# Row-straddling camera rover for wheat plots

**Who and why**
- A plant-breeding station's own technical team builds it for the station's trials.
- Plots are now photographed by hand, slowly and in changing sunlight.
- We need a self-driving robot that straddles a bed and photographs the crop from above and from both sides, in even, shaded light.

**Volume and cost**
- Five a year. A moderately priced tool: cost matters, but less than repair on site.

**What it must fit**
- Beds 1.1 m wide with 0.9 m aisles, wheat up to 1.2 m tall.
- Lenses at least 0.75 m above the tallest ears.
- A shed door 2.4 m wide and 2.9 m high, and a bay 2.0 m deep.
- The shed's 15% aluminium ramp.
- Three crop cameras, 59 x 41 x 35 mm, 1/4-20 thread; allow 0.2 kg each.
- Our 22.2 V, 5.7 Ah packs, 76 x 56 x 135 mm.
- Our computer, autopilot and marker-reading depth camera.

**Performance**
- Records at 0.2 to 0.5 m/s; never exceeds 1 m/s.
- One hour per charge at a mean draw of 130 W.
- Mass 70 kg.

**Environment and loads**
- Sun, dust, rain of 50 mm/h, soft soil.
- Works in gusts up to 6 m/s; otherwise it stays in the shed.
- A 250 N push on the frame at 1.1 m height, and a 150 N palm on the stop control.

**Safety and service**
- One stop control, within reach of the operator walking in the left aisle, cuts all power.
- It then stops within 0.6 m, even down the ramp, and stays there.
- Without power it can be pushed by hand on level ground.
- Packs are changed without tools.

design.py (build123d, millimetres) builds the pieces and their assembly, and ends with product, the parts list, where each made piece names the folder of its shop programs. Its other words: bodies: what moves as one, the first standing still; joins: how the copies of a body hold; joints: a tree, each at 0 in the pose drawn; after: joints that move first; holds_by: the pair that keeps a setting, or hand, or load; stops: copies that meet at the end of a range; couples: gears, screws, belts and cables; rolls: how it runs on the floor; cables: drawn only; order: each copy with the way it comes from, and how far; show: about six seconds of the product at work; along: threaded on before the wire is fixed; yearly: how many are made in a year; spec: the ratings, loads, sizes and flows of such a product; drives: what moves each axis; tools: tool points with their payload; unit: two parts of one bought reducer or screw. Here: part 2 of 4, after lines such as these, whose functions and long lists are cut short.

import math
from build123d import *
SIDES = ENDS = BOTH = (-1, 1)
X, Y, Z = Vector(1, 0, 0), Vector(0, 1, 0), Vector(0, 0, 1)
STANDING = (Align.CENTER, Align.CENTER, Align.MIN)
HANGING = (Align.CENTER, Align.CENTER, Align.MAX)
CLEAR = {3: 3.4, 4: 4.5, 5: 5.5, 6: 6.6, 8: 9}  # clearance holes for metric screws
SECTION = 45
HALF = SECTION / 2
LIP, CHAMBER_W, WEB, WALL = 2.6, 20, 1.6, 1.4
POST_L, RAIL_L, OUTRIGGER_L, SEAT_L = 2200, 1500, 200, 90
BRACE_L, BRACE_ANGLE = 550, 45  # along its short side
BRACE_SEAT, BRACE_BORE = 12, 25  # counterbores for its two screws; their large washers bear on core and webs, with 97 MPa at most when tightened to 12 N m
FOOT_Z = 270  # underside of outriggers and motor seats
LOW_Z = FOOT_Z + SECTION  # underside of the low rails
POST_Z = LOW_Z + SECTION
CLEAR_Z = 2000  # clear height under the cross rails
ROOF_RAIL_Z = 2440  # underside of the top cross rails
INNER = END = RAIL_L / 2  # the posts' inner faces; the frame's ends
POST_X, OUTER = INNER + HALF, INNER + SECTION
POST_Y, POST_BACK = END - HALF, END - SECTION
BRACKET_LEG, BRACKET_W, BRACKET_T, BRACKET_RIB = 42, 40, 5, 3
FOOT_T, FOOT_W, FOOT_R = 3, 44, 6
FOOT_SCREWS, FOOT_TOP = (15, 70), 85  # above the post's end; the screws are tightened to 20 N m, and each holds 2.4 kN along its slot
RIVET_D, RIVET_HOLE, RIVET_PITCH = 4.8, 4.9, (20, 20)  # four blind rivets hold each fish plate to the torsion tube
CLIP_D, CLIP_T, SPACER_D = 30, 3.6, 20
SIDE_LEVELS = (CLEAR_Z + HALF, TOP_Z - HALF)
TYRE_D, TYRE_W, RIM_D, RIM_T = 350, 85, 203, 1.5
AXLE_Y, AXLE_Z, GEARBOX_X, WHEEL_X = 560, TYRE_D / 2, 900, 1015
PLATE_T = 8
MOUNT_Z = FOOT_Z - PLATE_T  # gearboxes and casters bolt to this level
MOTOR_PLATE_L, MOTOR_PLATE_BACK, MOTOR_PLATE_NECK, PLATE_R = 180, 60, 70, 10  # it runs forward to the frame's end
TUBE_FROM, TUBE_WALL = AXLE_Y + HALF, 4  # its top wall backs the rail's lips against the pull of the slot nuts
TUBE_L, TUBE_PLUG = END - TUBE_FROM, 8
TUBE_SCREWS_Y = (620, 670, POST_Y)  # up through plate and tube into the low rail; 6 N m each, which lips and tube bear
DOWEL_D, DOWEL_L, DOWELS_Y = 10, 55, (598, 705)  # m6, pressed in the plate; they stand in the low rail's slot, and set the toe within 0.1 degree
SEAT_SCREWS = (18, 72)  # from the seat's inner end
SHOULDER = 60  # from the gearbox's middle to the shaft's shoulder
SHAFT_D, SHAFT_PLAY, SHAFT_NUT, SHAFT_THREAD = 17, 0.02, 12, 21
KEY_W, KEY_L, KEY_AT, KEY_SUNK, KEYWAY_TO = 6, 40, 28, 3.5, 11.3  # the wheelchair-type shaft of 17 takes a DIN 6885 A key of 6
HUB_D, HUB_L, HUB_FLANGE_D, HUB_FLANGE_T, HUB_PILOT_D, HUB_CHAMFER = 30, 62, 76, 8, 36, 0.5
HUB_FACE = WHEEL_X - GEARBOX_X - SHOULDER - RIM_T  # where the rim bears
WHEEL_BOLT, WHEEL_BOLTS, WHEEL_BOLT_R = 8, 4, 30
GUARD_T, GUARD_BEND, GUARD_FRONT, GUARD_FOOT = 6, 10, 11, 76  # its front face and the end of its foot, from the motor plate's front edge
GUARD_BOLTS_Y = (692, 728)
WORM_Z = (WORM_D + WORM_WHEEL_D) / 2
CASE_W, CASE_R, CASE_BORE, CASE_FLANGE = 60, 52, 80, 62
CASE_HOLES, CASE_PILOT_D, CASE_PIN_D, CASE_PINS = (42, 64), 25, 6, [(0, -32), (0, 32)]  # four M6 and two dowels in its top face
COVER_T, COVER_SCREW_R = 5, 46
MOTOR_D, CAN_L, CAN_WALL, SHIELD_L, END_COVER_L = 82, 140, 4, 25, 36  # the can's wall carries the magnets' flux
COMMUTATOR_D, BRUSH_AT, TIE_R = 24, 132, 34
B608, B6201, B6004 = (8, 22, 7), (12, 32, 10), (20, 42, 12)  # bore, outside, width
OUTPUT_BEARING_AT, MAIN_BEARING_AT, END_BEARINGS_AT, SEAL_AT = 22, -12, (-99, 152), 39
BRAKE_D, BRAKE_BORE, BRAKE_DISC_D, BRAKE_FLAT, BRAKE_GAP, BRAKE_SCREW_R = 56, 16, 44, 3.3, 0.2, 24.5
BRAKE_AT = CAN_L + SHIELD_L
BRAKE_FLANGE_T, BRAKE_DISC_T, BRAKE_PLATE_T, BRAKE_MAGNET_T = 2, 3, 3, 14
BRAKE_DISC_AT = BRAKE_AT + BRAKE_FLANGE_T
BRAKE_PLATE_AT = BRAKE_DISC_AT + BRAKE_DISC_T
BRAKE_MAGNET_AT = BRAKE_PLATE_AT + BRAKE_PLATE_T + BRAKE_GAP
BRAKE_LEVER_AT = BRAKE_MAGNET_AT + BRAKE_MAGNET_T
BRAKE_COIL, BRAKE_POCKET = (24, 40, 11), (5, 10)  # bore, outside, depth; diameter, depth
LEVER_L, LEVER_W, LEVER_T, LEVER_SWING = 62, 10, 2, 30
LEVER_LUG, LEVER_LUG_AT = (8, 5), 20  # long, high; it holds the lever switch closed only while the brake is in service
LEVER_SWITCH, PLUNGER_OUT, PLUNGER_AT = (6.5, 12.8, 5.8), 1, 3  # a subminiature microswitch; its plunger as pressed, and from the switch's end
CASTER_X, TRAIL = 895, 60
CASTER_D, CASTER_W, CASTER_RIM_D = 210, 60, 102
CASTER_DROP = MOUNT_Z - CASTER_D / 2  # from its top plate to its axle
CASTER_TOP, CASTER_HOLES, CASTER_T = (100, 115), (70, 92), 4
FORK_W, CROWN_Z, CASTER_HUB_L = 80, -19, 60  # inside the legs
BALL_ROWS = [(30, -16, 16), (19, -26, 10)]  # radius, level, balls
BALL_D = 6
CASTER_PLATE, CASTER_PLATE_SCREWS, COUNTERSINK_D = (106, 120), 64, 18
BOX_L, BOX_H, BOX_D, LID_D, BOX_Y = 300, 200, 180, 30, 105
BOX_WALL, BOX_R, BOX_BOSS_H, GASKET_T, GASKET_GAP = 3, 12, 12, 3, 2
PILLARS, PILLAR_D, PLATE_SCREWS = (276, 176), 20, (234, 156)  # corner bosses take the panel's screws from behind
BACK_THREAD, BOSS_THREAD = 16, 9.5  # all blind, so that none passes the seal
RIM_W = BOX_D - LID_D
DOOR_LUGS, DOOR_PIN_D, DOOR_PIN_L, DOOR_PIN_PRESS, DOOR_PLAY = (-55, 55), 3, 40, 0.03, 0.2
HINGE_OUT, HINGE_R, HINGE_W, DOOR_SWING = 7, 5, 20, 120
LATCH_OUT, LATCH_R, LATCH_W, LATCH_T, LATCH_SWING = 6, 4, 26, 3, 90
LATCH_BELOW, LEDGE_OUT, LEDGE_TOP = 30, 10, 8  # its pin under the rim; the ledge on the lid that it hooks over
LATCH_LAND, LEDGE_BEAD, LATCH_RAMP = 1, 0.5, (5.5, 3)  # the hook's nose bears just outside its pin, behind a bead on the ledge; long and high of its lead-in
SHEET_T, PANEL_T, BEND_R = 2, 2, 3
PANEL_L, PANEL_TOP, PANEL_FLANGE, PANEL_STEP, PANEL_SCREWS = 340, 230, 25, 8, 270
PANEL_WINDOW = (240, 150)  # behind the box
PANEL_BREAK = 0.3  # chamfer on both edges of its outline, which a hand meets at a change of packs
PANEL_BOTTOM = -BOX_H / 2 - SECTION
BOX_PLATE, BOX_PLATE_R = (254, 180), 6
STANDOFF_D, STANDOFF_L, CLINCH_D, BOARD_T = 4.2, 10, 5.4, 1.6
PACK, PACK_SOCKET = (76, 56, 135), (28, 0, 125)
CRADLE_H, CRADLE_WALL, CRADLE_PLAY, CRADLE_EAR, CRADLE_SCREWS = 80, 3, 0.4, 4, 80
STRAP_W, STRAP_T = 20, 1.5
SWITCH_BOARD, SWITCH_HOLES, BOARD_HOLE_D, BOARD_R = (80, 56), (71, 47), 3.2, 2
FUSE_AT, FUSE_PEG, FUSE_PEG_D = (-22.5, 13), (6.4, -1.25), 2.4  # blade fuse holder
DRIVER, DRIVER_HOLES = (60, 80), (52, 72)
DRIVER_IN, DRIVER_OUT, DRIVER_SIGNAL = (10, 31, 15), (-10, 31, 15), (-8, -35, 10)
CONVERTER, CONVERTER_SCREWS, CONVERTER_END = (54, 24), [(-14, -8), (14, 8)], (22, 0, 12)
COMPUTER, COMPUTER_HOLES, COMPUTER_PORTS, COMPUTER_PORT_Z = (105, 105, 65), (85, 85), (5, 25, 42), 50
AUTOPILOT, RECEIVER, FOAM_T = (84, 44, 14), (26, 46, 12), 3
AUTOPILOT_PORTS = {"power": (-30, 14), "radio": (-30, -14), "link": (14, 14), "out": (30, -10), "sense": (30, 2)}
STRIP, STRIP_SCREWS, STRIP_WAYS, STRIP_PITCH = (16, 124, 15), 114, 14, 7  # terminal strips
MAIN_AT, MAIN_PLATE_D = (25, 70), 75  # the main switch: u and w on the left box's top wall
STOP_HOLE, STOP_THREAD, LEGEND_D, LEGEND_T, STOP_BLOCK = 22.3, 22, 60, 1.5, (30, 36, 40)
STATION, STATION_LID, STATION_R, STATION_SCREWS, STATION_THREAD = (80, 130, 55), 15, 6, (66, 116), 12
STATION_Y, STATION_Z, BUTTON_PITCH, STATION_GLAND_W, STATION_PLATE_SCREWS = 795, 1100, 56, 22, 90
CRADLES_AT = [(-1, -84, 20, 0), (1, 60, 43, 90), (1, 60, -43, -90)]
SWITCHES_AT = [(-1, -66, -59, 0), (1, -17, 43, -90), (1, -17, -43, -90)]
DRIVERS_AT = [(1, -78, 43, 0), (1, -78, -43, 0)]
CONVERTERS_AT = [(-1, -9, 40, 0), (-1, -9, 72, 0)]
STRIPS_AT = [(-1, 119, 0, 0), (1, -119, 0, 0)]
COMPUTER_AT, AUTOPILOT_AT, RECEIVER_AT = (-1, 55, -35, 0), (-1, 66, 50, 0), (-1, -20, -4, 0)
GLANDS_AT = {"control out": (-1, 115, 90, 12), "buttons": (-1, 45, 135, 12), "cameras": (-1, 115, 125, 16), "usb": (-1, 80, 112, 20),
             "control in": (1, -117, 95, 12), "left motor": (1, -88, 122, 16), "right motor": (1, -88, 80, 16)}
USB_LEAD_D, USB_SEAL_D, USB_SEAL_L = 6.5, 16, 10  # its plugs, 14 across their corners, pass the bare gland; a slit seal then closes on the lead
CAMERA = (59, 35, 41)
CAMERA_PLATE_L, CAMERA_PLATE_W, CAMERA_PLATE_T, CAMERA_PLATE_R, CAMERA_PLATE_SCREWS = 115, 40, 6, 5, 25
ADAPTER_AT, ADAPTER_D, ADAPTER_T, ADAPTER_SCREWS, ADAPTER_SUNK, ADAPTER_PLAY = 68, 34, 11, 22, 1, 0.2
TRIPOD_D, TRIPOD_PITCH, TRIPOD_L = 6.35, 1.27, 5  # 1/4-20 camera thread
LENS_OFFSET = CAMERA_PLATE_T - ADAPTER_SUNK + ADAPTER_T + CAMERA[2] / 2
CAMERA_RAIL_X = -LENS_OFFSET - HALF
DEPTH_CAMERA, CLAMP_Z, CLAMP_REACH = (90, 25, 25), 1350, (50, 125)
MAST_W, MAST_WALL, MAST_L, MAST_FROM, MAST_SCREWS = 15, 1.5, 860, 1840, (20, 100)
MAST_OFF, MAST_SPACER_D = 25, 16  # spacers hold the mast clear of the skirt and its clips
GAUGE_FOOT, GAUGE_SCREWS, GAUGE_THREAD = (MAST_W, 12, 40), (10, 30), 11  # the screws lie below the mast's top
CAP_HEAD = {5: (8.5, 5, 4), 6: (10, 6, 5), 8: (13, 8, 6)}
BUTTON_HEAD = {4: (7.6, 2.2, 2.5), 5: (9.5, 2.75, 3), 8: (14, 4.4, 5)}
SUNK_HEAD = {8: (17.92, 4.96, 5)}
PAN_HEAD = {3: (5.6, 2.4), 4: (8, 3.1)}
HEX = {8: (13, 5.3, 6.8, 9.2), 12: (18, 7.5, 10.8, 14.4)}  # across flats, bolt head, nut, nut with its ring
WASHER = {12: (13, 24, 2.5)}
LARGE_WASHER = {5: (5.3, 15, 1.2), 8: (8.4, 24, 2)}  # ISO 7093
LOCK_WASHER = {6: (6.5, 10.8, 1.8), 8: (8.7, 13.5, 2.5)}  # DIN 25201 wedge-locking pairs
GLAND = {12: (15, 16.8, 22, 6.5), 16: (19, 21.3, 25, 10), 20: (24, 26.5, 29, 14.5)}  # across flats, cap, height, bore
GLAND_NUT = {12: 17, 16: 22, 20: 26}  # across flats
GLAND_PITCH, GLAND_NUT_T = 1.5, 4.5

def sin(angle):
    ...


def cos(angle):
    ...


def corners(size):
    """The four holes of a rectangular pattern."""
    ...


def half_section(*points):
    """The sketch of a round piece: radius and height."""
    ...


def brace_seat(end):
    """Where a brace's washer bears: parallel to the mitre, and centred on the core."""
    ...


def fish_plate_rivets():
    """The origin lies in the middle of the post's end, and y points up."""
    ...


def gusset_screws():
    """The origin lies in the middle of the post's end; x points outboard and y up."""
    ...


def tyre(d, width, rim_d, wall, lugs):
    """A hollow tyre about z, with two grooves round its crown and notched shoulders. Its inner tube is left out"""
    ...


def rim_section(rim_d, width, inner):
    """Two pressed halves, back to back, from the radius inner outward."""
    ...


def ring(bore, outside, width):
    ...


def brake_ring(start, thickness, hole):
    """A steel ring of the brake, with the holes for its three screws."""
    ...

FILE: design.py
def make_brake_disc():
    """Lined on both faces; it slides on the flat of the motor's shaft."""
    with BuildPart() as part:
        with Locations((0, 0, BRAKE_DISC_AT)):
            Cylinder(BRAKE_DISC_D / 2, BRAKE_DISC_T, align=STANDING)
        with Locations((0, 0, BRAKE_AT + 1)):
            Cylinder(BRAKE_BORE / 2 - 1, BRAKE_MAGNET_AT - BRAKE_AT - 2, align=STANDING)
        with BuildSketch():
            Circle(B608[0] / 2 + 0.02)
            with Locations((BRAKE_FLAT + 0.02 + B608[0] / 2, 0)):
                Rectangle(B608[0], B608[0], mode=Mode.SUBTRACT)
        extrude(amount=BRAKE_MAGNET_AT, mode=Mode.SUBTRACT)
    return part.part


def make_brake_plate():
    return brake_ring(BRAKE_PLATE_AT, BRAKE_PLATE_T, 4.2)


def make_brake_magnet():
    bore, outside, depth = BRAKE_COIL
    with BuildPart() as part:
        add(brake_ring(BRAKE_MAGNET_AT, BRAKE_MAGNET_T, 3))
        with BuildSketch(Plane.XY.offset(BRAKE_MAGNET_AT)):
            Circle(outside / 2)
            Circle(bore / 2, mode=Mode.SUBTRACT)
        extrude(amount=depth, mode=Mode.SUBTRACT)
        with Locations((0, 0, BRAKE_MAGNET_AT)), PolarLocations(BRAKE_SCREW_R, 3, 30):
            Cylinder(BRAKE_POCKET[0] / 2, BRAKE_POCKET[1], align=STANDING, mode=Mode.SUBTRACT)
    return part.part


def make_brake_coil():
    return ring(*BRAKE_COIL)


def make_brake_spring():
    """14 long when free."""
    return ring(BRAKE_POCKET[0] - 1.6, BRAKE_POCKET[0] - 0.4, BRAKE_POCKET[1] + BRAKE_GAP)


def make_brake_screw():
    """Drawn as one with the distance sleeve that sets the air gap and guides the plate"""
    with BuildPart() as part:
        revolve(half_section((0, BRAKE_AT - 4.5), (1.5, BRAKE_AT - 4.5), (1.5, BRAKE_DISC_AT), (2, BRAKE_DISC_AT), (2, BRAKE_MAGNET_AT), (1.5, BRAKE_MAGNET_AT), (1.5, BRAKE_LEVER_AT),
                             (2.75, BRAKE_LEVER_AT), (2.75, BRAKE_LEVER_AT + 3), (0, BRAKE_LEVER_AT + 3)), Axis.Z)
    return part.part


def make_brake_lever():
    """Swung over, it draws the brake's plate back and stays there; its ramps are not drawn"""
    with BuildPart() as part:
        with BuildSketch(Plane.XY.offset(BRAKE_LEVER_AT)):
            Circle(BRAKE_BORE)
            with Locations((0, -LEVER_L / 2)):
                SlotOverall(LEVER_L, LEVER_W, rotation=90)
        extrude(amount=LEVER_T)
        with Locations((0, 0, BRAKE_LEVER_AT)):
            Cylinder(BRAKE_BORE / 2 - 0.05, BRAKE_MAGNET_T - 1, align=HANGING)
        with Locations(((LEVER_T - LEVER_W) / 2, -LEVER_LUG_AT, BRAKE_LEVER_AT)):
            Box(LEVER_T, *LEVER_LUG, align=STANDING)
        Hole(BRAKE_BORE / 2 - 2)
    return part.part


def make_lever_switch():
    """Screwed to the brake's back; the origin lies under the plunger's tip. It opens in the lever's first 3 degrees."""
    wide, long, high = LEVER_SWITCH
    with BuildPart() as part:
        with Locations((-PLUNGER_OUT - wide / 2, PLUNGER_AT - long / 2)):
            Box(wide, long, high, align=STANDING)
            with Locations((-wide / 4, 0, high)), GridLocations(0, long / 2, 1, 2):
                Cylinder(1.6, 1, align=STANDING)  # screw heads
        with Locations((-PLUNGER_OUT / 2, 0, high / 2)):
            Box(PLUNGER_OUT, 1.2, high / 2)
    return part.part


def make_motor_end_cover():
    """Over the brake. The lead enters through the boss in its middle, and the lever leaves by a slot underneath."""
    start, r = CAN_L + SHIELD_L, MOTOR_D / 2
    end, half = start + END_COVER_L, LEVER_W / 2
    with BuildPart() as part:
        revolve(half_section((r, start), (r, end - 6), (r - 6, end), (9, end), (8, end + 8), (4.2, end + 8), (4.2, end - 2), (r - 7, end - 2), (r - 2, end - 7), (r - 2, start)), Axis.Z)
        with BuildSketch(Plane.XY.offset(BRAKE_LEVER_AT - 0.5)):
            Polygon((-half, 0), (-half, -LEVER_L), *[tuple(Vector(half, y).rotate(Axis.Z, LEVER_SWING))[:2] for y in (-LEVER_L, 0)], align=None)
        extrude(amount=LEVER_T + 1, mode=Mode.SUBTRACT)
    return part.part


# ---------------------------------------------------------------- casters


def caster_plate_holes():
    return [(x, y, CLEAR[8]) for x, y in corners(CASTER_HOLES)] + [(side * CASTER_PLATE_SCREWS / 2, 0, CLEAR[8]) for side in SIDES]


def make_caster_plate():
    """z = 0 is the underside, which has the two countersinks."""
    with BuildPart() as part:
        with BuildSketch():
            RectangleRounded(*CASTER_PLATE, PLATE_R)
            with Locations(*[(x, y) for x, y, d in caster_plate_holes()]):
                Circle(CLEAR[8] / 2, mode=Mode.SUBTRACT)
        extrude(amount=PLATE_T)
        with GridLocations(CASTER_PLATE_SCREWS, 0, 2, 1):
            Cone(COUNTERSINK_D / 2, 0, COUNTERSINK_D / 2, align=STANDING, mode=Mode.SUBTRACT)
    return part.part


def make_caster_top():
    """Top plate with its race, the kingpin and the lower race riveted on it."""
    (upper_r, upper_z, _), (lower_r, lower_z, _) = BALL_ROWS
    upper, lower = upper_z + BALL_D / 2, lower_z - BALL_D / 2
    with BuildPart() as part:
        with BuildSketch():
            RectangleRounded(*CASTER_TOP, PLATE_R)
            with Locations(*corners(CASTER_HOLES)):
                Circle(CLEAR[8] / 2, mode=Mode.SUBTRACT)
        extrude(amount=-CASTER_T)
        revolve(half_section((0, -CASTER_T), (upper_r + 4, -CASTER_T), (upper_r + 7, upper), (upper_r + 7, upper_z - 1), (upper_r + 4, upper_z - 1), (upper_r + 4, upper), (8, upper), (8, lower), (lower_r + 4, lower),
                             (lower_r + 4, lower_z), (lower_r + 6, lower_z), (lower_r + 6, lower - 3), (12, lower - 3), (9, lower - 7), (0, lower - 7)), Axis.Z)
    return part.part


def make_caster_balls(radius, z, count):
    """One row in its cage."""
    with BuildPart() as part:
        revolve(half_section((radius - 4, z - 0.4), (radius + 3.5, z - 0.4), (radius + 3.5, z + 0.4), (radius - 4, z + 0.4)), Axis.Z)
        with Locations((0, 0, z)), PolarLocations(radius, count):
            Sphere(BALL_D / 2)
    return part.part


def make_caster_fork():
    wide, crown = FORK_W / 2 + CASTER_T, 38
    with BuildPart() as part:
        with BuildSketch(Plane.XZ):
            with Locations((0, CROWN_Z - CASTER_DROP)):
                RectangleRounded(2 * wide, 2 * CASTER_DROP, 10)
                RectangleRounded(FORK_W, 2 * (CASTER_DROP - CASTER_T), 10 - CASTER_T, mode=Mode.SUBTRACT)
        extrude(amount=2 * TRAIL, both=True)
        with BuildSketch(Plane.YZ) as side:
            Polygon((-crown, CROWN_Z), (-crown, CROWN_Z - 30), (TRAIL - 6, -CASTER_DROP - 18), (TRAIL + 26, -CASTER_DROP - 18), (crown, CROWN_Z - 30), (crown, CROWN_Z), align=None)
            fillet(side.vertices().group_by(Axis.Y)[0], 13)
            with Locations((TRAIL, -CASTER_DROP)):
                Circle(B6201[0] / 2 + 0.1, mode=Mode.SUBTRACT)
        extrude(amount=wide, both=True, mode=Mode.INTERSECT)
        Cylinder(8.1, 2 * (CASTER_T - CROWN_Z), mode=Mode.SUBTRACT)
    return part.part


def make_caster_rim():
    hub, seat = CASTER_HUB_L / 2, B6201[1] / 2
    half = [(seat - 2, hub - B6201[2]), (seat, hub - B6201[2]), (seat, hub), (seat + 3, hub)]
    with BuildPart() as part:
        revolve(half_section(*half, *[(r, -z) for r, z in half[::-1]]), Axis.Z)
        revolve(rim_section(CASTER_RIM_D, CASTER_W, seat + 2), Axis.Z)
        with PolarLocations(35, 4):
            Cylinder(5, 12)  # bolts that draw the halves together
    return part.part


def make_caster_tyre():
    return tyre(CASTER_D, CASTER_W, CASTER_RIM_D, 6, 18)


def make_caster_sleeve():
    return ring(B6201[0], 17, CASTER_HUB_L - 2 * B6201[2])


def make_caster_spacer():
    return ring(B6201[0], 17, (FORK_W - CASTER_HUB_L) / 2)


# ---------------------------------------------------------------- boxes


def make_box_panel():
    """Its face is z = 0, against the box and the low rail; both edges are folded toward the crop."""
    flat, step = PANEL_L / 2 - PANEL_T - BEND_R, -BOX_H / 2 + PANEL_STEP
    with BuildPart() as part:
        with BuildSketch(Plane.XZ.offset(-step)):
            with Locations((0, PANEL_FLANGE - PANEL_T)):
                RectangleRounded(PANEL_L, 2 * PANEL_FLANGE, BEND_R + PANEL_T)
                RectangleRounded(PANEL_L - 2 * PANEL_T, 2 * (PANEL_FLANGE - PANEL_T), BEND_R, mode=Mode.SUBTRACT)
                Rectangle(PANEL_L, 2 * PANEL_FLANGE, align=(Align.CENTER, Align.MIN), mode=Mode.SUBTRACT)
        extrude(amount=PANEL_TOP - step, dir=Y)
        with BuildSketch():
            Polygon((-flat + PANEL_STEP, step), (-BOX_L / 2, PANEL_BOTTOM), (BOX_L / 2, PANEL_BOTTOM), (flat - PANEL_STEP, step), align=None)
        extrude(amount=-PANEL_T)
        rim = part.faces().filter_by(GeomType.PLANE).sort_by(SortBy.AREA)[:-6]  # all but the two sides of web and flanges
        chamfer([edge for edge in rim.edges() if edge.length > BEND_R], PANEL_BREAK)
        for x, y, d in panel_holes():
            with Locations((x, y)):
                Hole(d / 2)
        extrude(panel_window(), -PANEL_T, mode=Mode.SUBTRACT)
    return part.part


def panel_holes():
    """For the box, for the low rail, and for the film spacer that stands on the rail behind it."""
    on_rail = [(side * u, PANEL_BOTTOM + HALF, d) for side in SIDES for u, d in ((PANEL_SCREWS / 2, CLEAR[8]), (BOX_Y, SPACER_D + 2))]
    return [(u, v, CLEAR[5]) for u, v in corners(PILLARS)] + on_rail


def panel_window():
    with BuildSketch() as sketch:
        RectangleRounded(*PANEL_WINDOW, PLATE_R)
    return sketch.sketch


def box_rim(inset):
    """The outline of a box's wall, inset from its outside."""
    with BuildSketch() as sketch:
        RectangleRounded(BOX_L - 2 * inset, BOX_H - 2 * inset, BOX_R - inset)
    return sketch.sketch


def pivot(u, v, w):
    """The plane across a pin of the door: x is u, y is w."""
    return Plane((u, v, w), x_dir=X, z_dir=-Y)


def box(side):
    lugs = ((-1, HINGE_OUT, RIM_W, HINGE_R, HINGE_W, 2 * HINGE_R + GASKET_GAP), (1, LATCH_OUT, RIM_W - LATCH_BELOW, LATCH_R, LATCH_W, 2 * LATCH_R))
    with BuildPart() as part:
        extrude(box_rim(0), RIM_W - GASKET_GAP)
        extrude(Plane.XY.offset(BOX_WALL) * box_rim(BOX_WALL), RIM_W, mode=Mode.SUBTRACT)
        with Locations(*corners(PILLARS)):
            Cylinder(PILLAR_D / 2, BACK_THREAD + BOX_WALL, align=STANDING)
            Cylinder(2.5, BACK_THREAD, align=STANDING, mode=Mode.SUBTRACT)
        for end, out, w, radius, between, root in lugs:
            for v in DOOR_LUGS:
                with BuildSketch(*[pivot(end * (BOX_L / 2 + out), v, w).offset(way * (DOOR_PIN_L + between) / 4) for way in BOTH]):
                    Circle(radius)
                    Polygon((0, 0), (0, -radius), (-end * out, -root), (-end * out, -GASKET_GAP), align=None)
                    Circle((DOOR_PIN_D - DOOR_PIN_PRESS) / 2, mode=Mode.SUBTRACT)
                extrude(amount=(DOOR_PIN_L - between) / 4, both=True)
        with Locations(*corners(PLATE_SCREWS)):
            Cylinder(7, BOX_BOSS_H, align=STANDING)
            with Locations((0, 0, BOX_BOSS_H)):
                Cylinder(2, BOSS_THREAD, align=HANGING, mode=Mode.SUBTRACT)
        for where, u, w, thread in GLANDS_AT.values():
            if where == side:
                with Locations((u, -BOX_H / 2, w)):
                    Cylinder(thread / 2 + 0.15, 2 * BOX_WALL, rotation=(90, 0, 0), mode=Mode.SUBTRACT)
        if side < 0:
            with Locations((MAIN_AT[0], BOX_H / 2, MAIN_AT[1])):
                Cylinder(STOP_HOLE / 2, 2 * BOX_WALL, rotation=(90, 0, 0), mode=Mode.SUBTRACT)
    return part.part


def make_control_box():
    return box(-1)


def make_drive_box():
    return box(1)


def make_box_gasket():
    """Stuck on the rim; the shut door squeezes it by a third."""
    with BuildPart() as part:
        extrude(box_rim(0), GASKET_T)
        extrude(box_rim(BOX_WALL), GASKET_T, mode=Mode.SUBTRACT)
    return part.part


def make_box_lid():
    """The tail of each hinge stops the open door against the box."""
    bead, crest = LATCH_OUT + LATCH_LAND, LEDGE_TOP + LEDGE_BEAD
    with BuildPart() as part:
        extrude(box_rim(0), LID_D)
        fillet(part.edges().group_by(Axis.Z)[-1], BOX_WALL)
        extrude(box_rim(BOX_WALL), LID_D - BOX_WALL, mode=Mode.SUBTRACT)
        with BuildSketch(*[pivot(-BOX_L / 2 - HINGE_OUT, v, 0) for v in DOOR_LUGS]):
            Circle(HINGE_R)
            Polygon((0, 0), (HINGE_OUT, 0), (HINGE_OUT, 2 * HINGE_R), (0, HINGE_R), align=None)
            Rectangle(HINGE_OUT, 2 * HINGE_R, rotation=-DOOR_SWING, align=(Align.MIN, Align.MAX))
            Circle((DOOR_PIN_D + DOOR_PLAY) / 2, mode=Mode.SUBTRACT)
        extrude(amount=HINGE_W / 2 - DOOR_PLAY, both=True)
        with BuildSketch(*[pivot(BOX_L / 2, v, 0) for v in DOOR_LUGS]):
            Polygon((0, 2), (LEDGE_OUT, 2), (LEDGE_OUT, LEDGE_TOP - LEDGE_BEAD), (bead + 2 * LEDGE_BEAD, crest), (bead + LEDGE_BEAD, crest), (bead, LEDGE_TOP), (0, LEDGE_TOP), align=None)
        extrude(amount=LATCH_W / 2, both=True)
    return part.part


def make_door_latch():
    """Its pin is the origin. A ramp draws the door in, and the nose drops behind the ledge's bead. It bears past centre there, so the gasket's push turns it shut.
    To open it a finger must squeeze the gasket by the bead's height again, with about 30 N; the tail stops it open."""
    back, hook, (ramp, rise) = LEDGE_OUT - LATCH_OUT, LATCH_BELOW + LEDGE_TOP, LATCH_RAMP
    front, throat, top = back + LATCH_T, 2 * LEDGE_BEAD, hook + rise + 1
    with BuildPart() as part:
        with BuildSketch(pivot(0, 0, 0)):
            Circle(LATCH_R)
            Polygon((0, 0), (front, 0), (front, top - LATCH_T), (front + 6, top - 2), (front + 6, top), (-ramp, top), (-ramp, hook + rise), (0, hook), (LATCH_LAND, hook),
                    (LATCH_LAND + throat, hook + throat), (back, hook + throat), (back, 2 * LATCH_R), align=None)
            Rectangle(LATCH_OUT, LATCH_OUT, rotation=LATCH_SWING, align=(Align.MAX, Align.MAX))
            Circle((DOOR_PIN_D + DOOR_PLAY) / 2, mode=Mode.SUBTRACT)
        extrude(amount=LATCH_W / 2 - DOOR_PLAY, both=True)
    return part.part


def make_door_pin():
    """A coiled spring pin, 0.2 larger when free; its turns are drawn as one"""
    return ring(DOOR_PIN_D - 0.7, DOOR_PIN_D, DOOR_PIN_L)


def on_plate(at, *spots):
    """Spots of a part, as they lie on its box plate."""
    side, u, v, turn = at
    return [(u + x * cos(turn) - y * sin(turn), v + x * sin(turn) + y * cos(turn)) for x, y in spots]


def board_screws():
    """Side, u and v of every standoff."""
    patterns = ((SWITCHES_AT, corners(SWITCH_HOLES)), (DRIVERS_AT, corners(DRIVER_HOLES)), (CONVERTERS_AT, CONVERTER_SCREWS))
    return [(at[0], *spot) for parts, spots in patterns for at in parts for spot in on_plate(at, *spots)]


def paired_screws(parts, apart):
    return [(at[0], *spot) for at in parts for spot in on_plate(at, (0, -apart / 2), (0, apart / 2))]


def box_plate_holes(side):
    holes = [(u, v, CLEAR[4]) for u, v in corners(PLATE_SCREWS)]
    holes += [(u, v, STANDOFF_D) for where, u, v in board_screws() if where == side]
    holes += [(u, v, CLINCH_D) for where, u, v in paired_screws(CRADLES_AT, CRADLE_SCREWS) + paired_screws(STRIPS_AT, STRIP_SCREWS) if where == side]
    return holes + [(u, v, CLEAR[3]) for u, v in on_plate(COMPUTER_AT, *corners(COMPUTER_HOLES)) if side == COMPUTER_AT[0]]


def box_plate(side):
    with BuildPart() as part:
        with BuildSketch():
            RectangleRounded(*BOX_PLATE, BOX_PLATE_R)
            for u, v, d in box_plate_holes(side):
                with Locations((u, v)):
                    Circle(d / 2, mode=Mode.SUBTRACT)
        extrude(amount=SHEET_T)
    return part.part


def make_control_plate():
    return box_plate(-1)


def make_drive_plate():
    return box_plate(1)


def make_pack_cradle():
    """A pack stands in it on end, and draws out toward the lid."""
    long, wide = (size + 2 * CRADLE_PLAY for size in PACK[:2])
    with BuildPart() as part:
        with BuildSketch():
            RectangleRounded(long + 2 * CRADLE_WALL, wide + 2 * CRADLE_WALL, 4 + CRADLE_WALL)
        extrude(amount=CRADLE_H)
        with BuildSketch():
            RectangleRounded(STRAP_W + 4, CRADLE_SCREWS + 12, 4)
        extrude(amount=CRADLE_EAR)
        with BuildSketch(Plane.XY.offset(CRADLE_WALL)):
            RectangleRounded(long, wide, 4)
        extrude(amount=CRADLE_H, mode=Mode.SUBTRACT)
        chamfer(part.faces().sort_by(Axis.Z)[-1].inner_wires()[0].edges(), 1)
        with GridLocations(0, CRADLE_SCREWS, 1, 2):
            Hole(CLEAR[4] / 2)
    return part.part


def make_battery_pack():
    with BuildPart() as part:
        with BuildSketch():
            RectangleRounded(*PACK[:2], 5)
        extrude(amount=PACK[2])
        with Locations((PACK[0] / 2, 0, PACK[2])):
            Box(40, PACK[1], 60, mode=Mode.SUBTRACT)
        with Locations(PACK_SOCKET):
            Box(8, 16, 20, align=HANGING)  # XT60 socket with its plug in
        with Locations((-25, 0, PACK[2])), GridLocations(0, 8, 1, 4):
            Cylinder(2, 1, mode=Mode.SUBTRACT)  # charge lamps
    return part.part


def make_pack_strap():
    """Hook-and-loop strap over the pack's end; the cradle's screws hold its feet. Its two halves part to free the pack, and are drawn as one"""
    leg, top, foot = PACK[1] / 2 + CRADLE_PLAY + CRADLE_WALL, CRADLE_WALL + PACK[2], CRADLE_SCREWS / 2 + 6
    t = STRAP_T
    half = [(PACK[1] / 2, top), (leg, CRADLE_H), (leg, CRADLE_EAR), (foot, CRADLE_EAR), (foot, CRADLE_EAR + t), (leg + t, CRADLE_EAR + t), (leg + t, CRADLE_H), (PACK[1] / 2 + t, top + t)]
    with BuildPart() as part:
        with BuildSketch(Plane.YZ):
            Polygon(*half, *[(-y, z) for y, z in half[::-1]], align=None)
        extrude(amount=STRAP_W / 2, both=True)
        with GridLocations(0, CRADLE_SCREWS, 1, 2):
            Hole(CLEAR[4] / 2)
    return part.part


def bare_board(size, holes):
    with BuildSketch() as sketch:
        RectangleRounded(*size, BOARD_R)
        with Locations(*holes):
            Circle(BOARD_HOLE_D / 2, mode=Mode.SUBTRACT)
    return sketch.sketch


def make_switch_board():
    """Fuse, relays and brake output of one pack."""
    with BuildPart() as part:
        extrude(bare_board(SWITCH_BOARD, corners(SWITCH_HOLES)), BOARD_T)
        with Locations(FUSE_AT), Locations(FUSE_PEG):
            Hole(FUSE_PEG_D / 2)
    return part.part


def make_motor_driver():
    with BuildPart() as part:
        extrude(bare_board(DRIVER, corners(DRIVER_HOLES)), BOARD_T)
        for (x, y, z), size in ((DRIVER_IN, (17, 12)), (DRIVER_OUT, (17, 12)), (DRIVER_SIGNAL, (16, 6))):
            with Locations((x, y, BOARD_T)):
                Box(*size, z - BOARD_T, align=STANDING)
        with Locations((0, 17, BOARD_T)), GridLocations(15, 0, 4, 1):
            Cylinder(5, 18, align=STANDING)  # capacitors
        with Locations((0, -10, BOARD_T)), GridLocations(12, 20, 4, 2):
            Box(9, 10, 3, align=STANDING)  # transistors
    return part.part


def make_driver_heat_sink():
    with BuildPart() as part:
        Box(52, 38, 3, align=STANDING)
        with GridLocations(5, 0, 11, 1):
            Box(2, 38, 18, align=STANDING)
    return part.part


def make_converter():
    x, y, z = CONVERTER_END
    with BuildPart() as part:
        extrude(bare_board(CONVERTER, CONVERTER_SCREWS), BOARD_T)
        with Locations((0, 0, BOARD_T)):
            with Locations((-x, y), (x, y)):
                Box(8, 11, z - BOARD_T, align=STANDING)
            with Locations((-12, 5), (12, -5)):
                Cylinder(4, 10, align=STANDING)
            Box(12, 12, 8, align=STANDING)
    return part.part


def make_computer():
    long, wide, high = COMPUTER
    with BuildPart() as part:
        with BuildSketch():
            RectangleRounded(long, wide, 6)
        extrude(amount=high)
        with Locations((0, -6, high)), GridLocations(8, 0, 11, 1):
            Box(4, wide - 24, 16, mode=Mode.SUBTRACT)  # cooling fins
        with Locations(*[(x, wide / 2, COMPUTER_PORT_Z) for x in COMPUTER_PORTS]):
            Box(11, 16, 8)  # plugs: supply, autopilot, camera
        with Locations(*corners(COMPUTER_HOLES)):
            Cylinder(1.5, 8, align=STANDING, mode=Mode.SUBTRACT)
    return part.part


def make_autopilot():
    with BuildPart() as part:
        with BuildSketch():
            RectangleRounded(*AUTOPILOT[:2], 4)
        extrude(amount=AUTOPILOT[2])
        chamfer(part.edges().group_by(Axis.Z)[-1], 1.5)
        with Locations(*[(x, y, AUTOPILOT[2]) for x, y in AUTOPILOT_PORTS.values()]):
            Box(12, 5, 6)  # plugs
    return part.part


def make_receiver():
    with BuildPart() as part:
        with BuildSketch():
            RectangleRounded(*RECEIVER[:2], 2)
        extrude(amount=RECEIVER[2])
        with Locations((0, 0, RECEIVER[2])):
            with Locations((0, 17)):
                Box(12, 5, 6)  # plug
            with Locations((-8, -19), (8, -19)):
                Cylinder(1, 35, align=STANDING)  # aerials
    return part.part


def make_foam_pad(size):
    with BuildPart() as part:
        Box(size[0] - 6, size[1] - 6, FOAM_T, align=STANDING)
    return part.part


def make_terminal_strip():
    with BuildPart() as part:
        Box(*STRIP[:2], CRADLE_EAR + STRAP_T, align=STANDING)
        Box(STRIP[0], STRIP_WAYS * STRIP_PITCH + 2, STRIP[2], align=STANDING)
        with Locations((0, 0, STRIP[2])), GridLocations(0, STRIP_PITCH, 1, STRIP_WAYS + 1):
            Box(STRIP[0], 1, 4)
        with GridLocations(0, STRIP_SCREWS, 1, 2):
            Hole(CLEAR[4] / 2)
    return part.part


def make_stop_button():
    """Latching mushroom head on a threaded barrel; z = 0 bears on the legend plate."""
    with BuildPart() as part:
        revolve(half_section((0, -14), (STOP_THREAD / 2, -14), (STOP_THREAD / 2, 0), (15, 0), (15, 10), (10, 12), (10, 18), (20, 20), (20, 28), (14, 32), (0, 33)), Axis.Z)
    return part.part


def make_stop_legend():
    return ring(STOP_HOLE, LEGEND_D, LEGEND_T)


def make_start_button():
    """A flush button in its guard ring."""
    with BuildPart() as part:
        revolve(half_section((0, -14), (STOP_THREAD / 2, -14), (STOP_THREAD / 2, 0), (15, 0), (14, 11), (12, 11), (12, 9), (0, 9)), Axis.Z)
    return part.part


def make_main_switch():
    with BuildPart() as part:
        revolve(half_section((0, -14), (STOP_THREAD / 2, -14), (STOP_THREAD / 2, 0), (21, 0), (20, 14), (0, 14)), Axis.Z)
        with BuildSketch(Plane.XY.offset(14)):
            SlotOverall(38, 10)
        extrude(amount=18)
        with Locations((10, 0, 23)):
            Cylinder(3.5, 10, rotation=(90, 0, 0), mode=Mode.SUBTRACT)
    return part.part


def make_main_switch_plate():
    return ring(STOP_HOLE, MAIN_PLATE_D, LEGEND_T)


def make_contact_block():
    """Ring nut with two contacts; z = 0 bears on the wall."""
    with BuildPart() as part:
        Cylinder(15, 12, align=HANGING)
        with Locations((0, 0, -12)), GridLocations(STOP_BLOCK[0] / 2, 0, 2, 1):
            Box(STOP_BLOCK[0] / 2 - 1, STOP_BLOCK[1], STOP_BLOCK[2] - 12, align=HANGING)
        Cylinder(STOP_THREAD / 2, 11, align=HANGING, mode=Mode.SUBTRACT)
    return part.part


def button_plate_holes():
    """The origin lies behind the middle of the button box; x points rearward, to the post."""
    return [(x, y, CLEAR[4]) for x, y in corners(STATION_SCREWS)] + [(STATION_Y - POST_Y, way * STATION_PLATE_SCREWS / 2, CLEAR[8]) for way in BOTH]


def make_button_plate():
    wide = STATION_Y - POST_BACK + STATION[0] / 2
    with BuildPart() as part:
        with BuildSketch():
            with Locations(((wide - STATION[0]) / 2, 0)):
                RectangleRounded(wide, STATION[1], STATION_R)
            for x, y, d in button_plate_holes():
                with Locations((x, y)):
                    Circle(d / 2, mode=Mode.SUBTRACT)
        extrude(amount=SHEET_T)
    return part.part


def station_shell(depth):
    """A half of the button box, with its floor on z = 0 and a pillar in each corner."""
    with BuildPart() as part:
        with BuildSketch():
            RectangleRounded(*STATION[:2], STATION_R)
        extrude(amount=depth)
        with BuildSketch(Plane.XY.offset(BOX_WALL)):
            RectangleRounded(STATION[0] - 2 * BOX_WALL, STATION[1] - 2 * BOX_WALL, STATION_R - BOX_WALL)
            with Locations(*corners(STATION_SCREWS)):
                Circle(STATION_R, mode=Mode.SUBTRACT)
        extrude(amount=depth, mode=Mode.SUBTRACT)
    return part.part


def make_button_box():
    depth = STATION[2] - STATION_LID
    with BuildPart() as part:
        add(station_shell(depth))
        with Locations(*corners(STATION_SCREWS)), Locations((0, 0, 0), (0, 0, depth - STATION_THREAD)):
            Cylinder(2, STATION_THREAD, align=STANDING, mode=Mode.SUBTRACT)
        with Locations((0, -STATION[1] / 2, STATION_GLAND_W)):
            Cylinder(6.15, 2 * BOX_WALL, rotation=(90, 0, 0), mode=Mode.SUBTRACT)
    return part.part


def make_button_lid():
    """Its face is z = 0. The seal in its rim is not drawn"""
    with BuildPart() as part:
        add(station_shell(STATION_LID))
        with Locations(*corners(STATION_SCREWS)):
            Hole(CLEAR[4] / 2)
            Cylinder(4.25, STATION_LID - 10, align=STANDING, mode=Mode.SUBTRACT)
        with GridLocations(0, BUTTON_PITCH, 1, 2):
            Hole(STOP_HOLE / 2)
    return part.part


def make_usb_seal():
    """Slit on one side, so that it goes on over the lead; drawn free, 0.75 into the cap that squeezes it."""
    with BuildPart() as part:
        add(ring(USB_LEAD_D, USB_SEAL_D, USB_SEAL_L))
        Box(USB_SEAL_D, 0.1, USB_SEAL_L, align=(Align.MIN, Align.CENTER, Align.MIN), mode=Mode.SUBTRACT)
    return part.part


def make_gland(thread):
    flats, cap, high, bore = GLAND[thread]
    with BuildPart() as part:
        revolve(half_section((0, -8), (thread / 2, -8), (thread / 2, 0), (0.4 * flats, 0), (0.4 * flats, 5.5), (cap / 2, 5.5), (cap / 2, high - 6), (0.4 * flats, high), (0, high)), Axis.Z)
        extrude(hexagon(flats), 3.5)
        Hole(bore / 2)
    return part.part


def make_gland_nut(thread):
    with BuildPart() as part:
        extrude(hexagon(GLAND_NUT[thread]), GLAND_NUT_T)
        Hole(thread / 2)
    return part.part

# ---------------------------------------------------------------- cameras


def make_camera_plate():
    """z = 0 bears on the rail or bracket; a shallow recess centres the adapter."""
    with BuildPart() as part:
        with BuildSketch(), Locations(((CAMERA_PLATE_L - CAMERA_PLATE_W) / 2 + CAMERA_PLATE_R, 0)):
            RectangleRounded(CAMERA_PLATE_L, CAMERA_PLATE_W, CAMERA_PLATE_R)
        extrude(amount=CAMERA_PLATE_T)
        with Locations((0, 0), (CAMERA_PLATE_SCREWS, 0)):
            Hole(CLEAR[8] / 2)
        with Locations((ADAPTER_AT, 0, CAMERA_PLATE_T)):
            Hole((ADAPTER_D + ADAPTER_PLAY) / 2, ADAPTER_SUNK)
            with GridLocations(ADAPTER_SCREWS, 0, 2, 1):
                Hole(2)
    return part.part


def make_camera_adapter():
    with BuildPart() as part:
        revolve(half_section((0, 0), (ADAPTER_D / 2, 0), (ADAPTER_D / 2, ADAPTER_T - 1), (ADAPTER_D / 2 - 1, ADAPTER_T), (TRIPOD_D / 2, ADAPTER_T), (TRIPOD_D / 2, ADAPTER_T + TRIPOD_L), (0, ADAPTER_T + TRIPOD_L)), Axis.Z)
        with Locations((0, ADAPTER_D / 2, ADAPTER_T / 2)):
            Box(10, 8, 5)  # release button
        with Locations((0, 0, ADAPTER_T)), GridLocations(ADAPTER_SCREWS, 0, 2, 1):
            CounterBoreHole(CLEAR[4] / 2, 4.2, 4)
    return part.part


def make_crop_camera():
    """Stands on z = 0 and looks toward -y."""
    wide, deep, high = CAMERA
    with BuildPart() as part:
        Box(wide, deep, high, align=STANDING)
        fillet(part.edges().filter_by(Axis.Y), 3)
        with BuildSketch(Plane.XZ.offset(deep / 2)), Locations((0, high / 2)):
            RectangleRounded(34, 30, 3)
            Circle(10, mode=Mode.SUBTRACT)
        extrude(amount=2)
        with Locations((-20, 0, high), (20, 0, high)):
            Cylinder(4, 2)  # buttons
        with Locations((20, deep / 2, high / 2)):
            Box(7, 20, 11)  # plug
        Cylinder(TRIPOD_D / 2, TRIPOD_L + 2, align=STANDING, mode=Mode.SUBTRACT)
    return part.part


def make_camera_clamp():
    """Jaws round a post from its face y = 0, and two ball heads that end in a camera screw."""
    across, out = CLAMP_REACH
    first, second = Vector(0, 40, 0), Vector(across, out - 25, 0)
    with BuildPart() as part:
        with BuildSketch():
            with Locations((0, -8)):
                RectangleRounded(SECTION + 20, 52, 5)
            Rectangle(SECTION, 80, align=(Align.CENTER, Align.MAX), mode=Mode.SUBTRACT)
        extrude(amount=12, both=True)
        with Locations(Plane((HALF + 10, -HALF, 0), z_dir=X)):
            Cylinder(4, 14, align=STANDING)
            with Locations((0, 0, 14)):
                Cylinder(12, 9, align=STANDING)
        with Locations(first, second):
            Sphere(10)
        with Locations(Plane((first + second) / 2, x_dir=second - first, z_dir=Z)):
            Box((second - first).length, 16, 14)
            Cylinder(4, 18, align=STANDING)
            with Locations((0, 0, 18)):
                Box(34, 6, 10, align=STANDING)
        with Locations(Plane(first, z_dir=-Y), Plane(second, z_dir=Y)):
            Cylinder(4.5, 24, align=STANDING)
        with Locations(Plane((across, out, 0), z_dir=Y)):
            Cylinder(10, 5, align=HANGING)
            Cylinder(TRIPOD_D / 2, TRIPOD_L, align=STANDING)
    return part.part


def make_depth_camera():
    """Its foot is z = 0, and it looks toward -y."""
    long, deep, high = DEPTH_CAMERA
    with BuildPart() as part:
        with BuildSketch(Plane.XZ), Locations((0, high / 2)):
            RectangleRounded(long, high, 11)
        extrude(amount=deep / 2, both=True)
        with BuildSketch(Plane.XZ.offset(deep / 2)), Locations((-32, high / 2), (-17, high / 2), (10, high / 2), (32, high / 2)):
            Circle(4)
        extrude(amount=-1, mode=Mode.SUBTRACT)
        with Locations((-long / 2, 0, high / 2)):
            Box(24, 12, 7)  # plug
        Cylinder(TRIPOD_D / 2, TRIPOD_L + 2, align=STANDING, mode=Mode.SUBTRACT)
    return part.part


def make_gauge_mast():
    with BuildPart() as part:
        with BuildSketch():
            Rectangle(MAST_W, MAST_W)
            Rectangle(MAST_W - 2 * MAST_WALL, MAST_W - 2 * MAST_WALL, mode=Mode.SUBTRACT)
        extrude(amount=MAST_L)
        for z in (*MAST_SCREWS, *[MAST_L - down for down in GAUGE_SCREWS]):
            with Locations((0, 0, z)):
                Cylinder(CLEAR[5] / 2, 2 * MAST_W, rotation=(90, 0, 0), mode=Mode.SUBTRACT)
    return part.part


def make_mast_spacer():
    return ring(CLEAR[5], MAST_SPACER_D, MAST_OFF)


def make_wind_gauge():
    """It stands on the mast's top, z = 0, and its foot is screwed to the mast's back. Drawn as one with its cups"""
    with BuildPart() as part:
        with Locations((0, -MAST_W / 2, 0)):
            Box(*GAUGE_FOOT, align=(Align.CENTER, Align.MAX, Align.MAX))
        with Locations(*[(0, -MAST_W / 2, -down) for down in GAUGE_SCREWS]):
            Cylinder(2.5, GAUGE_THREAD, rotation=(90, 0, 0), align=STANDING, mode=Mode.SUBTRACT)
        Cylinder(20, 45, align=STANDING)
        Cylinder(4, 68, align=STANDING)
        with Locations((0, 0, 66)):
            with PolarLocations(20, 3):
                Box(40, 4, 4)
            with PolarLocations(40, 3):
                Sphere(14)
    return part.part


# ---------------------------------------------------------------- standard fasteners


def hexagon(flats):
    with BuildSketch() as sketch:
        RegularPolygon(flats / 2, 6, major_radius=False)
    return sketch.sketch


def shank(d, length):
    return (0, -length), (d / 2 - 0.6, -length), (d / 2, 0.6 - length)


def make_cap_screw(d, length):
    head, high, key = CAP_HEAD[d]
    with BuildPart() as part:
        revolve(half_section(*shank(d, length), (d / 2, 0), (head / 2, 0), (head / 2, high), (0, high)), Axis.Z)
        extrude(Plane.XY.offset(high) * hexagon(key), -0.55 * high, mode=Mode.SUBTRACT)
    return part.part


def make_button_screw(d, length):
    head, high, key = BUTTON_HEAD[d]
    with BuildPart() as part:
        revolve(half_section(*shank(d, length), (d / 2, 0), (head / 2, 0), (head / 2, 0.15 * high), (0.4 * head, 0.6 * high), (0.22 * head, high), (0, high)), Axis.Z)
        extrude(Plane.XY.offset(high) * hexagon(key), -0.6 * high, mode=Mode.SUBTRACT)
    return part.part


def make_countersunk_screw(d, length):
    head, high, key = SUNK_HEAD[d]
    with BuildPart() as part:
        revolve(half_section(*shank(d, length), (d / 2, -high), (head / 2, 0), (0, 0)), Axis.Z)
        extrude(hexagon(key), -0.7 * high, mode=Mode.SUBTRACT)
    return part.part


def make_pan_screw(d, length):
    head, high = PAN_HEAD[d]
    with BuildPart() as part:
        revolve(half_section(*shank(d, length), (d / 2, 0), (head / 2, 0), (head / 2, 0.45 * high), (0.3 * head, high), (0, high)), Axis.Z)
        with Locations((0, 0, high)), PolarLocations(0, 2, angular_range=180):
            Box(0.5 * head, 0.25 * d, high, mode=Mode.SUBTRACT)
    return part.part


def make_hex_bolt(d, length):
    with BuildPart() as part:
        revolve(half_section(*shank(d, length), (d / 2, 0), (0, 0)), Axis.Z)
        extrude(hexagon(HEX[d][0]), HEX[d][1])
    return part.part


def make_lock_nut(d):
    flats, _, high, whole = HEX[d]
    with BuildPart() as part:
        extrude(hexagon(flats), high)
        Cylinder(0.45 * flats, whole, align=STANDING)
        Hole(d / 2)
    return part.part


def make_washer(d):
    return ring(*WASHER[d])


def make_large_washer(d):
    return ring(*LARGE_WASHER[d])


def make_washer_screw(screw):
    """An M5 screw with a large captive washer; z = 0 is the washer's underside."""
    _, outside, thickness = LARGE_WASHER[5]
    with BuildPart() as part:
        add(Pos(0, 0, thickness) * screw)
        Cylinder(outside / 2, thickness, align=STANDING)
    return part.part


def make_dowel(d, length):
    with BuildPart() as part:
        Cylinder(d / 2, length, align=STANDING)
        chamfer(part.edges().filter_by(GeomType.CIRCLE), d / 10)
    return part.part


def make_blind_rivet():
    """As set through a fish plate and the tube's wall: its body has swollen to fill the holes."""
    body, grip = RIVET_HOLE / 2, FOOT_T + TUBE_WALL
    with BuildPart() as part:
        revolve(half_section((0, -grip - 3.5), (body, -grip - 3.5), (0.7 * RIVET_D, -grip - 2), (0.7 * RIVET_D, -grip), (body, -grip), (body, 0), (RIVET_D, 0), (RIVET_D, 0.4), (body, 1.3), (1.5, 1.3), (1.5, -1), (0, -1)), Axis.Z)
    return part.part


def make_lock_washer(d):
    return ring(*LOCK_WASHER[d])


def make_clinch_nut():
    with BuildPart() as part:
        revolve(half_section((2, -0.9), (CLINCH_D / 2, -0.9), (CLINCH_D / 2, 0), (3.95, 0), (3.95, 2), (2, 2)), Axis.Z)
    return part.part


def make_standoff():
    return ring(3, STANDOFF_D, STANDOFF_L)


# ---------------------------------------------------------------- where the pieces go


def on(origin, normal, along=None):
    """A place whose z axis is normal and whose x axis is along."""
    return Plane(Vector(origin), x_dir=along, z_dir=normal).location


def axis_of(place):
    return place.z_axis.direction


def raised(places, height):
    return [place * Pos(0, 0, height) for place in places]


def spot(place, *local):
    return (place * Pos(*local)).position


FLIP = Rot(180, 0, 0)
PLACES = {}

# Frame members: each runs along its place's z axis and starts at that place, but a brace has its middle there
LENGTHS = {"Post": POST_L, "Rail": RAIL_L, "Low rail": RAIL_L, "Outrigger": OUTRIGGER_L, "Motor seat": SEAT_L}
CROSS_LEVELS = (CLEAR_Z + HALF, ROOF_RAIL_Z + HALF)
CORNERS = [(side, end) for side in SIDES for end in ENDS]
PLACES["Post"] = [on((side * POST_X, end * POST_Y, POST_Z), Z, X) for side, end in CORNERS]
PLACES["Low rail"] = [on((side * POST_X, -END, LOW_Z + HALF), Y, X) for side in SIDES]
PLACES["Rail"] = ([on((-INNER, end * POST_Y, z), X, Y) for end in ENDS for z in CROSS_LEVELS] + [on((side * (OUTER + HALF), -END, z), Y, X) for side in SIDES for z in SIDE_LEVELS]
                  + [on((CAMERA_RAIL_X, -END, CLEAR_Z + SECTION + HALF), Y, X)])
PLACES["Outrigger"] = [on((side * INNER, -POST_Y, FOOT_Z + HALF), X * side, Y) for side in SIDES]
PLACES["Motor seat"] = [on((side * INNER, AXLE_Y, FOOT_Z + HALF), X * side, Y) for side in SIDES]
BRACE_REACH = (BRACE_L + SECTION) / 2 * sin(BRACE_ANGLE)
PLACES["Brace"] = [on((side * (INNER - BRACE_REACH), end * POST_Y, CLEAR_Z - BRACE_REACH), (-side, 0, 1), (-side, 0, -1)) for side, end in CORNERS]
OPEN_ENDED = [(piece, place) for piece in ("Low rail", "Outrigger", "Motor seat") for place in PLACES[piece]] + [("Rail", place) for place in PLACES["Rail"][len(ENDS) * len(CROSS_LEVELS):]]
PLACES["End cap"] = raised(PLACES["Post"], POST_L) + [place * Pos(0, 0, LENGTHS[piece]) for piece, place in OPEN_ENDED] + [place * FLIP for piece, place in OPEN_ENDED if piece != "Low rail"]


def member_at(place):
    """The name and the place of the member whose slot lies under a place."""
    for piece, length in LENGTHS.items():
        for number, start in enumerate(PLACES[piece], 1):
            x, y, z = spot(start.inverse() * place, 0, 0, -LIP)
            if max(abs(x), abs(y)) < HALF and 0 < z < length:
                return f"{piece}-{number}", start


def in_slot(places):
    """Places on a member's face, turned to lie along its slot."""
    return [on(place.position, axis_of(place), axis_of(member_at(place)[1])) for place in places]


# Brackets: the corner, and the ways of the second leg and the first. The first leg lies along a slot, but across it where motor seats meet motor plates.
PLACES["Bracket"] = [
    *[on((side * INNER, end * POST_Y, z + up * HALF), Z * up, X * -side) for side, end in CORNERS for z in CROSS_LEVELS for up in BOTH],  # cross rails to posts
    *[on((side * POST_X, end * POST_BACK, POST_Z), Z, Y * -end) for side, end in CORNERS],  # posts to low rails
]
PLACES["Cross bracket"] = [
    *[on((side * OUTER, end * POST_Y, z - HALF), X * side, -Z) for side, end in CORNERS for z in SIDE_LEVELS],  # under the side rails
    *[on((side * OUTER, end * POST_Y, CLEAR_Z + SECTION), X * side, Z) for side, end in CORNERS],  # over the lower side rails
    *[on((side * OUTER, end * POST_BACK, z), X * -side, Y * -end) for side, end in CORNERS for z in SIDE_LEVELS],  # inside the side rails
    *[on((CAMERA_RAIL_X + side * HALF, end * POST_Y, CLEAR_Z + SECTION), Z, X * side) for side, end in CORNERS],  # camera rail
    *[on((side * OUTER, y, LOW_Z), Z, X * side) for side in SIDES for y in (-POST_Y, AXLE_Y)],  # on outriggers and motor seats
    *[on((side * POST_X, y, LOW_Z), -Z, Y * way) for side in SIDES for y, way in ((-POST_BACK, 1), (AXLE_Y - HALF, -1))],  # beside them
]
CAMERA_BRACKETS = [on((side * OUTER, -side * LENS_OFFSET, CLEAR_Z + HALF), X * -side, Y * -side) for side in SIDES]
PLATE_BRACKETS = [on((side * (OUTER + HALF), TUBE_FROM, FOOT_Z), Y, Z) for side in SIDES]  # motor seats to motor plates
PLACES["Plain bracket"] = CAMERA_BRACKETS + PLATE_BRACKETS
FIRST_LEG, SECOND_LEG = Pos(HALF, 0, 0), Pos(0, 0, HALF) * Rot(0, 90, 0)
SLOT_LEGS = {"Bracket": (FIRST_LEG, SECOND_LEG), "Cross bracket": (FIRST_LEG, SECOND_LEG), "Plain bracket": (FIRST_LEG,)}
BRACKET_LEGS = [(f"{piece}-{k}", place * leg) for piece, legs in SLOT_LEGS.items() for k, place in enumerate(PLACES[piece], 1) for leg in legs]
BRACKET_FACES = [face for _, face in BRACKET_LEGS]
BRACE_FACES = [brace * brace_seat(end).offset(-BRACE_SEAT).location for brace in PLACES["Brace"] for end in ENDS]
PLACES["Bracket screw"] = raised(BRACKET_FACES, BRACKET_T)
PLACES["Brace washer"] = raised(BRACE_FACES, BRACE_SEAT)
PLACES["Brace screw"] = raised(PLACES["Brace washer"], LARGE_WASHER[8][2])
PLACES["Fish plate"] = [on((side * POST_X + way * HALF, POST_Y, POST_Z), X * way, Y * way) for side in SIDES for way in BOTH]
PLACES["Foot rivet"] = [plate * Pos(x, y, FOOT_T) for plate in PLACES["Fish plate"] for x, y in fish_plate_rivets()]
PLACES["Foot gusset"] = [on((side * POST_X, -END - (side < 0) * FOOT_T, POST_Z), Y * -side, X * side) for side in SIDES]
FISH_FACES = [plate * Pos(0, y) for plate in PLACES["Fish plate"] for y in FOOT_SCREWS]
GUSSET_FACES = [on((side * (POST_X + x), -END, POST_Z + y), -Y) for side in SIDES for x, y in gusset_screws()]
PLACES["Fish plate screw"], PLACES["Gusset screw"] = raised(FISH_FACES, FOOT_T), raised(GUSSET_FACES, FOOT_T)

# Drives: OUTPUTS point outboard along the wheel axes, MOTORS rearward along the worms
PLACES["Motor plate"] = [on((side * GEARBOX_X, AXLE_Y, MOUNT_Z + (side < 0) * PLATE_T), Z * side, X * side) for side in SIDES]
PLACES["Torsion tube"] = [on((side * POST_X, TUBE_FROM, FOOT_Z + HALF), Y, X) for side in SIDES]
PLACES["Tube cap"] = raised(PLACES["Torsion tube"], TUBE_L)
PLACES["Plate dowel"] = [Pos(side * POST_X, y, MOUNT_Z + 2) for side in SIDES for y in DOWELS_Y]
SEAT_FACES = [on((side * (INNER + x), AXLE_Y, FOOT_Z), -Z) for side in SIDES for x in SEAT_SCREWS]
TUBE_FACES = [on((side * POST_X, y, LOW_Z), -Z) for side in SIDES for y in TUBE_SCREWS_Y]
PLACES["Seat washer"], PLACES["Tube washer"] = raised(SEAT_FACES, PLATE_T), raised(TUBE_FACES, SECTION + PLATE_T)
PLACES["Seat screw"], PLACES["Tube screw"] = raised(PLACES["Seat washer"], LOCK_WASHER[8][2]), raised(PLACES["Tube washer"], LOCK_WASHER[8][2])
PLACES["Plate bolt"] = raised([place * SECOND_LEG for place in PLATE_BRACKETS], BRACKET_T)
PLACES["Plate nut"] = raised([place * SECOND_LEG * FLIP for place in PLATE_BRACKETS], PLATE_T)
PLACES["Left toe guard"], PLACES["Right toe guard"] = ([Pos(side * GEARBOX_X, END, MOUNT_Z)] for side in SIDES)
PLACES["Guard bolt"] = [Pos(side * GEARBOX_X, y, FOOT_Z) for side in SIDES for y in GUARD_BOLTS_Y]
PLACES["Guard nut"] = [bolt * Pos(0, 0, -PLATE_T - GUARD_T) * FLIP for bolt in PLACES["Guard bolt"]]
PLACES["Gearbox washer"] = [Pos(side * GEARBOX_X + x, AXLE_Y + y, FOOT_Z) for side in SIDES for x, y in corners(CASE_HOLES)]
PLACES["Gearbox screw"] = raised(PLACES["Gearbox washer"], LOCK_WASHER[6][2])
PLACES["Gear case"] = [Pos(side * GEARBOX_X, AXLE_Y, AXLE_Z) for side in SIDES]
OUTPUTS = [on(case.position, X * side, Y * side) for side, case in zip(SIDES, PLACES["Gear case"])]
BLINDS = [on(case.position, X * -side, Y * -side) for side, case in zip(SIDES, PLACES["Gear case"])]
MOTORS = [on(spot(case, 0, -CASE_FLANGE, WORM_Z), -Y, X) for case in PLACES["Gear case"]]
PLACES["Output cover"] = PLACES["Output shaft"] = PLACES["Worm wheel"] = OUTPUTS
PLACES["Blind cover"] = BLINDS
PLACES["Cover screw"] = [cover * Rot(0, 0, turn) * Pos(COVER_SCREW_R, 0, CASE_W / 2 + COVER_T) for pair in zip(OUTPUTS, BLINDS) for cover in pair for turn in (30, 150, 270)]
PLACES["Output bearing inner ring"] = PLACES["Output bearing outer ring"] = [cover * Pos(0, 0, OUTPUT_BEARING_AT) for pair in zip(OUTPUTS, BLINDS) for cover in pair]
PLACES["Lip seal"] = raised(OUTPUTS, SEAL_AT)
for piece in ("Worm shaft", "Armature", "Armature winding", "Commutator", "Motor can", "End shield", "Brake flange", "Brake disc", "Brake plate", "Brake magnet", "Brake lever", "Motor end cover"):
    PLACES[piece] = MOTORS
PLACES["Lever switch"] = [motor * Pos(-LEVER_W / 2, -LEVER_LUG_AT, BRAKE_LEVER_AT) for motor in MOTORS]
PLACES["Brake coil"] = raised(MOTORS, BRAKE_MAGNET_AT)
PLACES["Brake screw"] = [motor * Rot(0, 0, turn) * Pos(BRAKE_SCREW_R, 0, 0) for motor in MOTORS for turn in (90, 210, 330)]
PLACES["Brake spring"] = [motor * Rot(0, 0, turn) * Pos(BRAKE_SCREW_R, 0, BRAKE_MAGNET_AT - BRAKE_GAP) for motor in MOTORS for turn in (30, 150, 270)]
PLACES["Motor magnet"] = PLACES["Motor brush"] = [motor * Rot(0, 0, turn) for motor in MOTORS for turn in (0, 180)]
PLACES["Tie bolt"] = [motor * Pos(0, way * TIE_R, 0) for motor in MOTORS for way in BOTH]
PLACES["Main bearing inner ring"] = PLACES["Main bearing outer ring"] = raised(MOTORS, MAIN_BEARING_AT)
PLACES["End bearing inner ring"] = PLACES["End bearing outer ring"] = [motor * Pos(0, 0, z) for motor in MOTORS for z in END_BEARINGS_AT]
HUBS = PLACES["Wheel hub"] = raised(OUTPUTS, SHOULDER)
PLACES["Shaft key"] = [hub * Pos(SHAFT_D / 2 - KEY_SUNK, 0, KEY_AT) for hub in HUBS]
PLACES["Shaft washer"] = raised(HUBS, HUB_L)
PLACES["Shaft nut"] = raised(HUBS, HUB_L + WASHER[SHAFT_NUT][2])
PLACES["Drive rim"] = PLACES["Drive tyre"] = raised(HUBS, HUB_FACE + RIM_T)
PLACES["Wheel washer"] = [rim * Rot(0, 0, 45 + k * 360 / WHEEL_BOLTS) * Pos(WHEEL_BOLT_R, 0, RIM_T) for rim in PLACES["Drive rim"] for k in range(WHEEL_BOLTS)]
PLACES["Wheel bolt"] = raised(PLACES["Wheel washer"], LOCK_WASHER[WHEEL_BOLT][2])

CASTERS = [Pos(side * CASTER_X, -POST_Y, MOUNT_Z) for side in SIDES]
CASTER_AXLES = [on(spot(caster, 0, TRAIL, -CASTER_DROP), X * side, Y) for side, caster in zip(SIDES, CASTERS)]
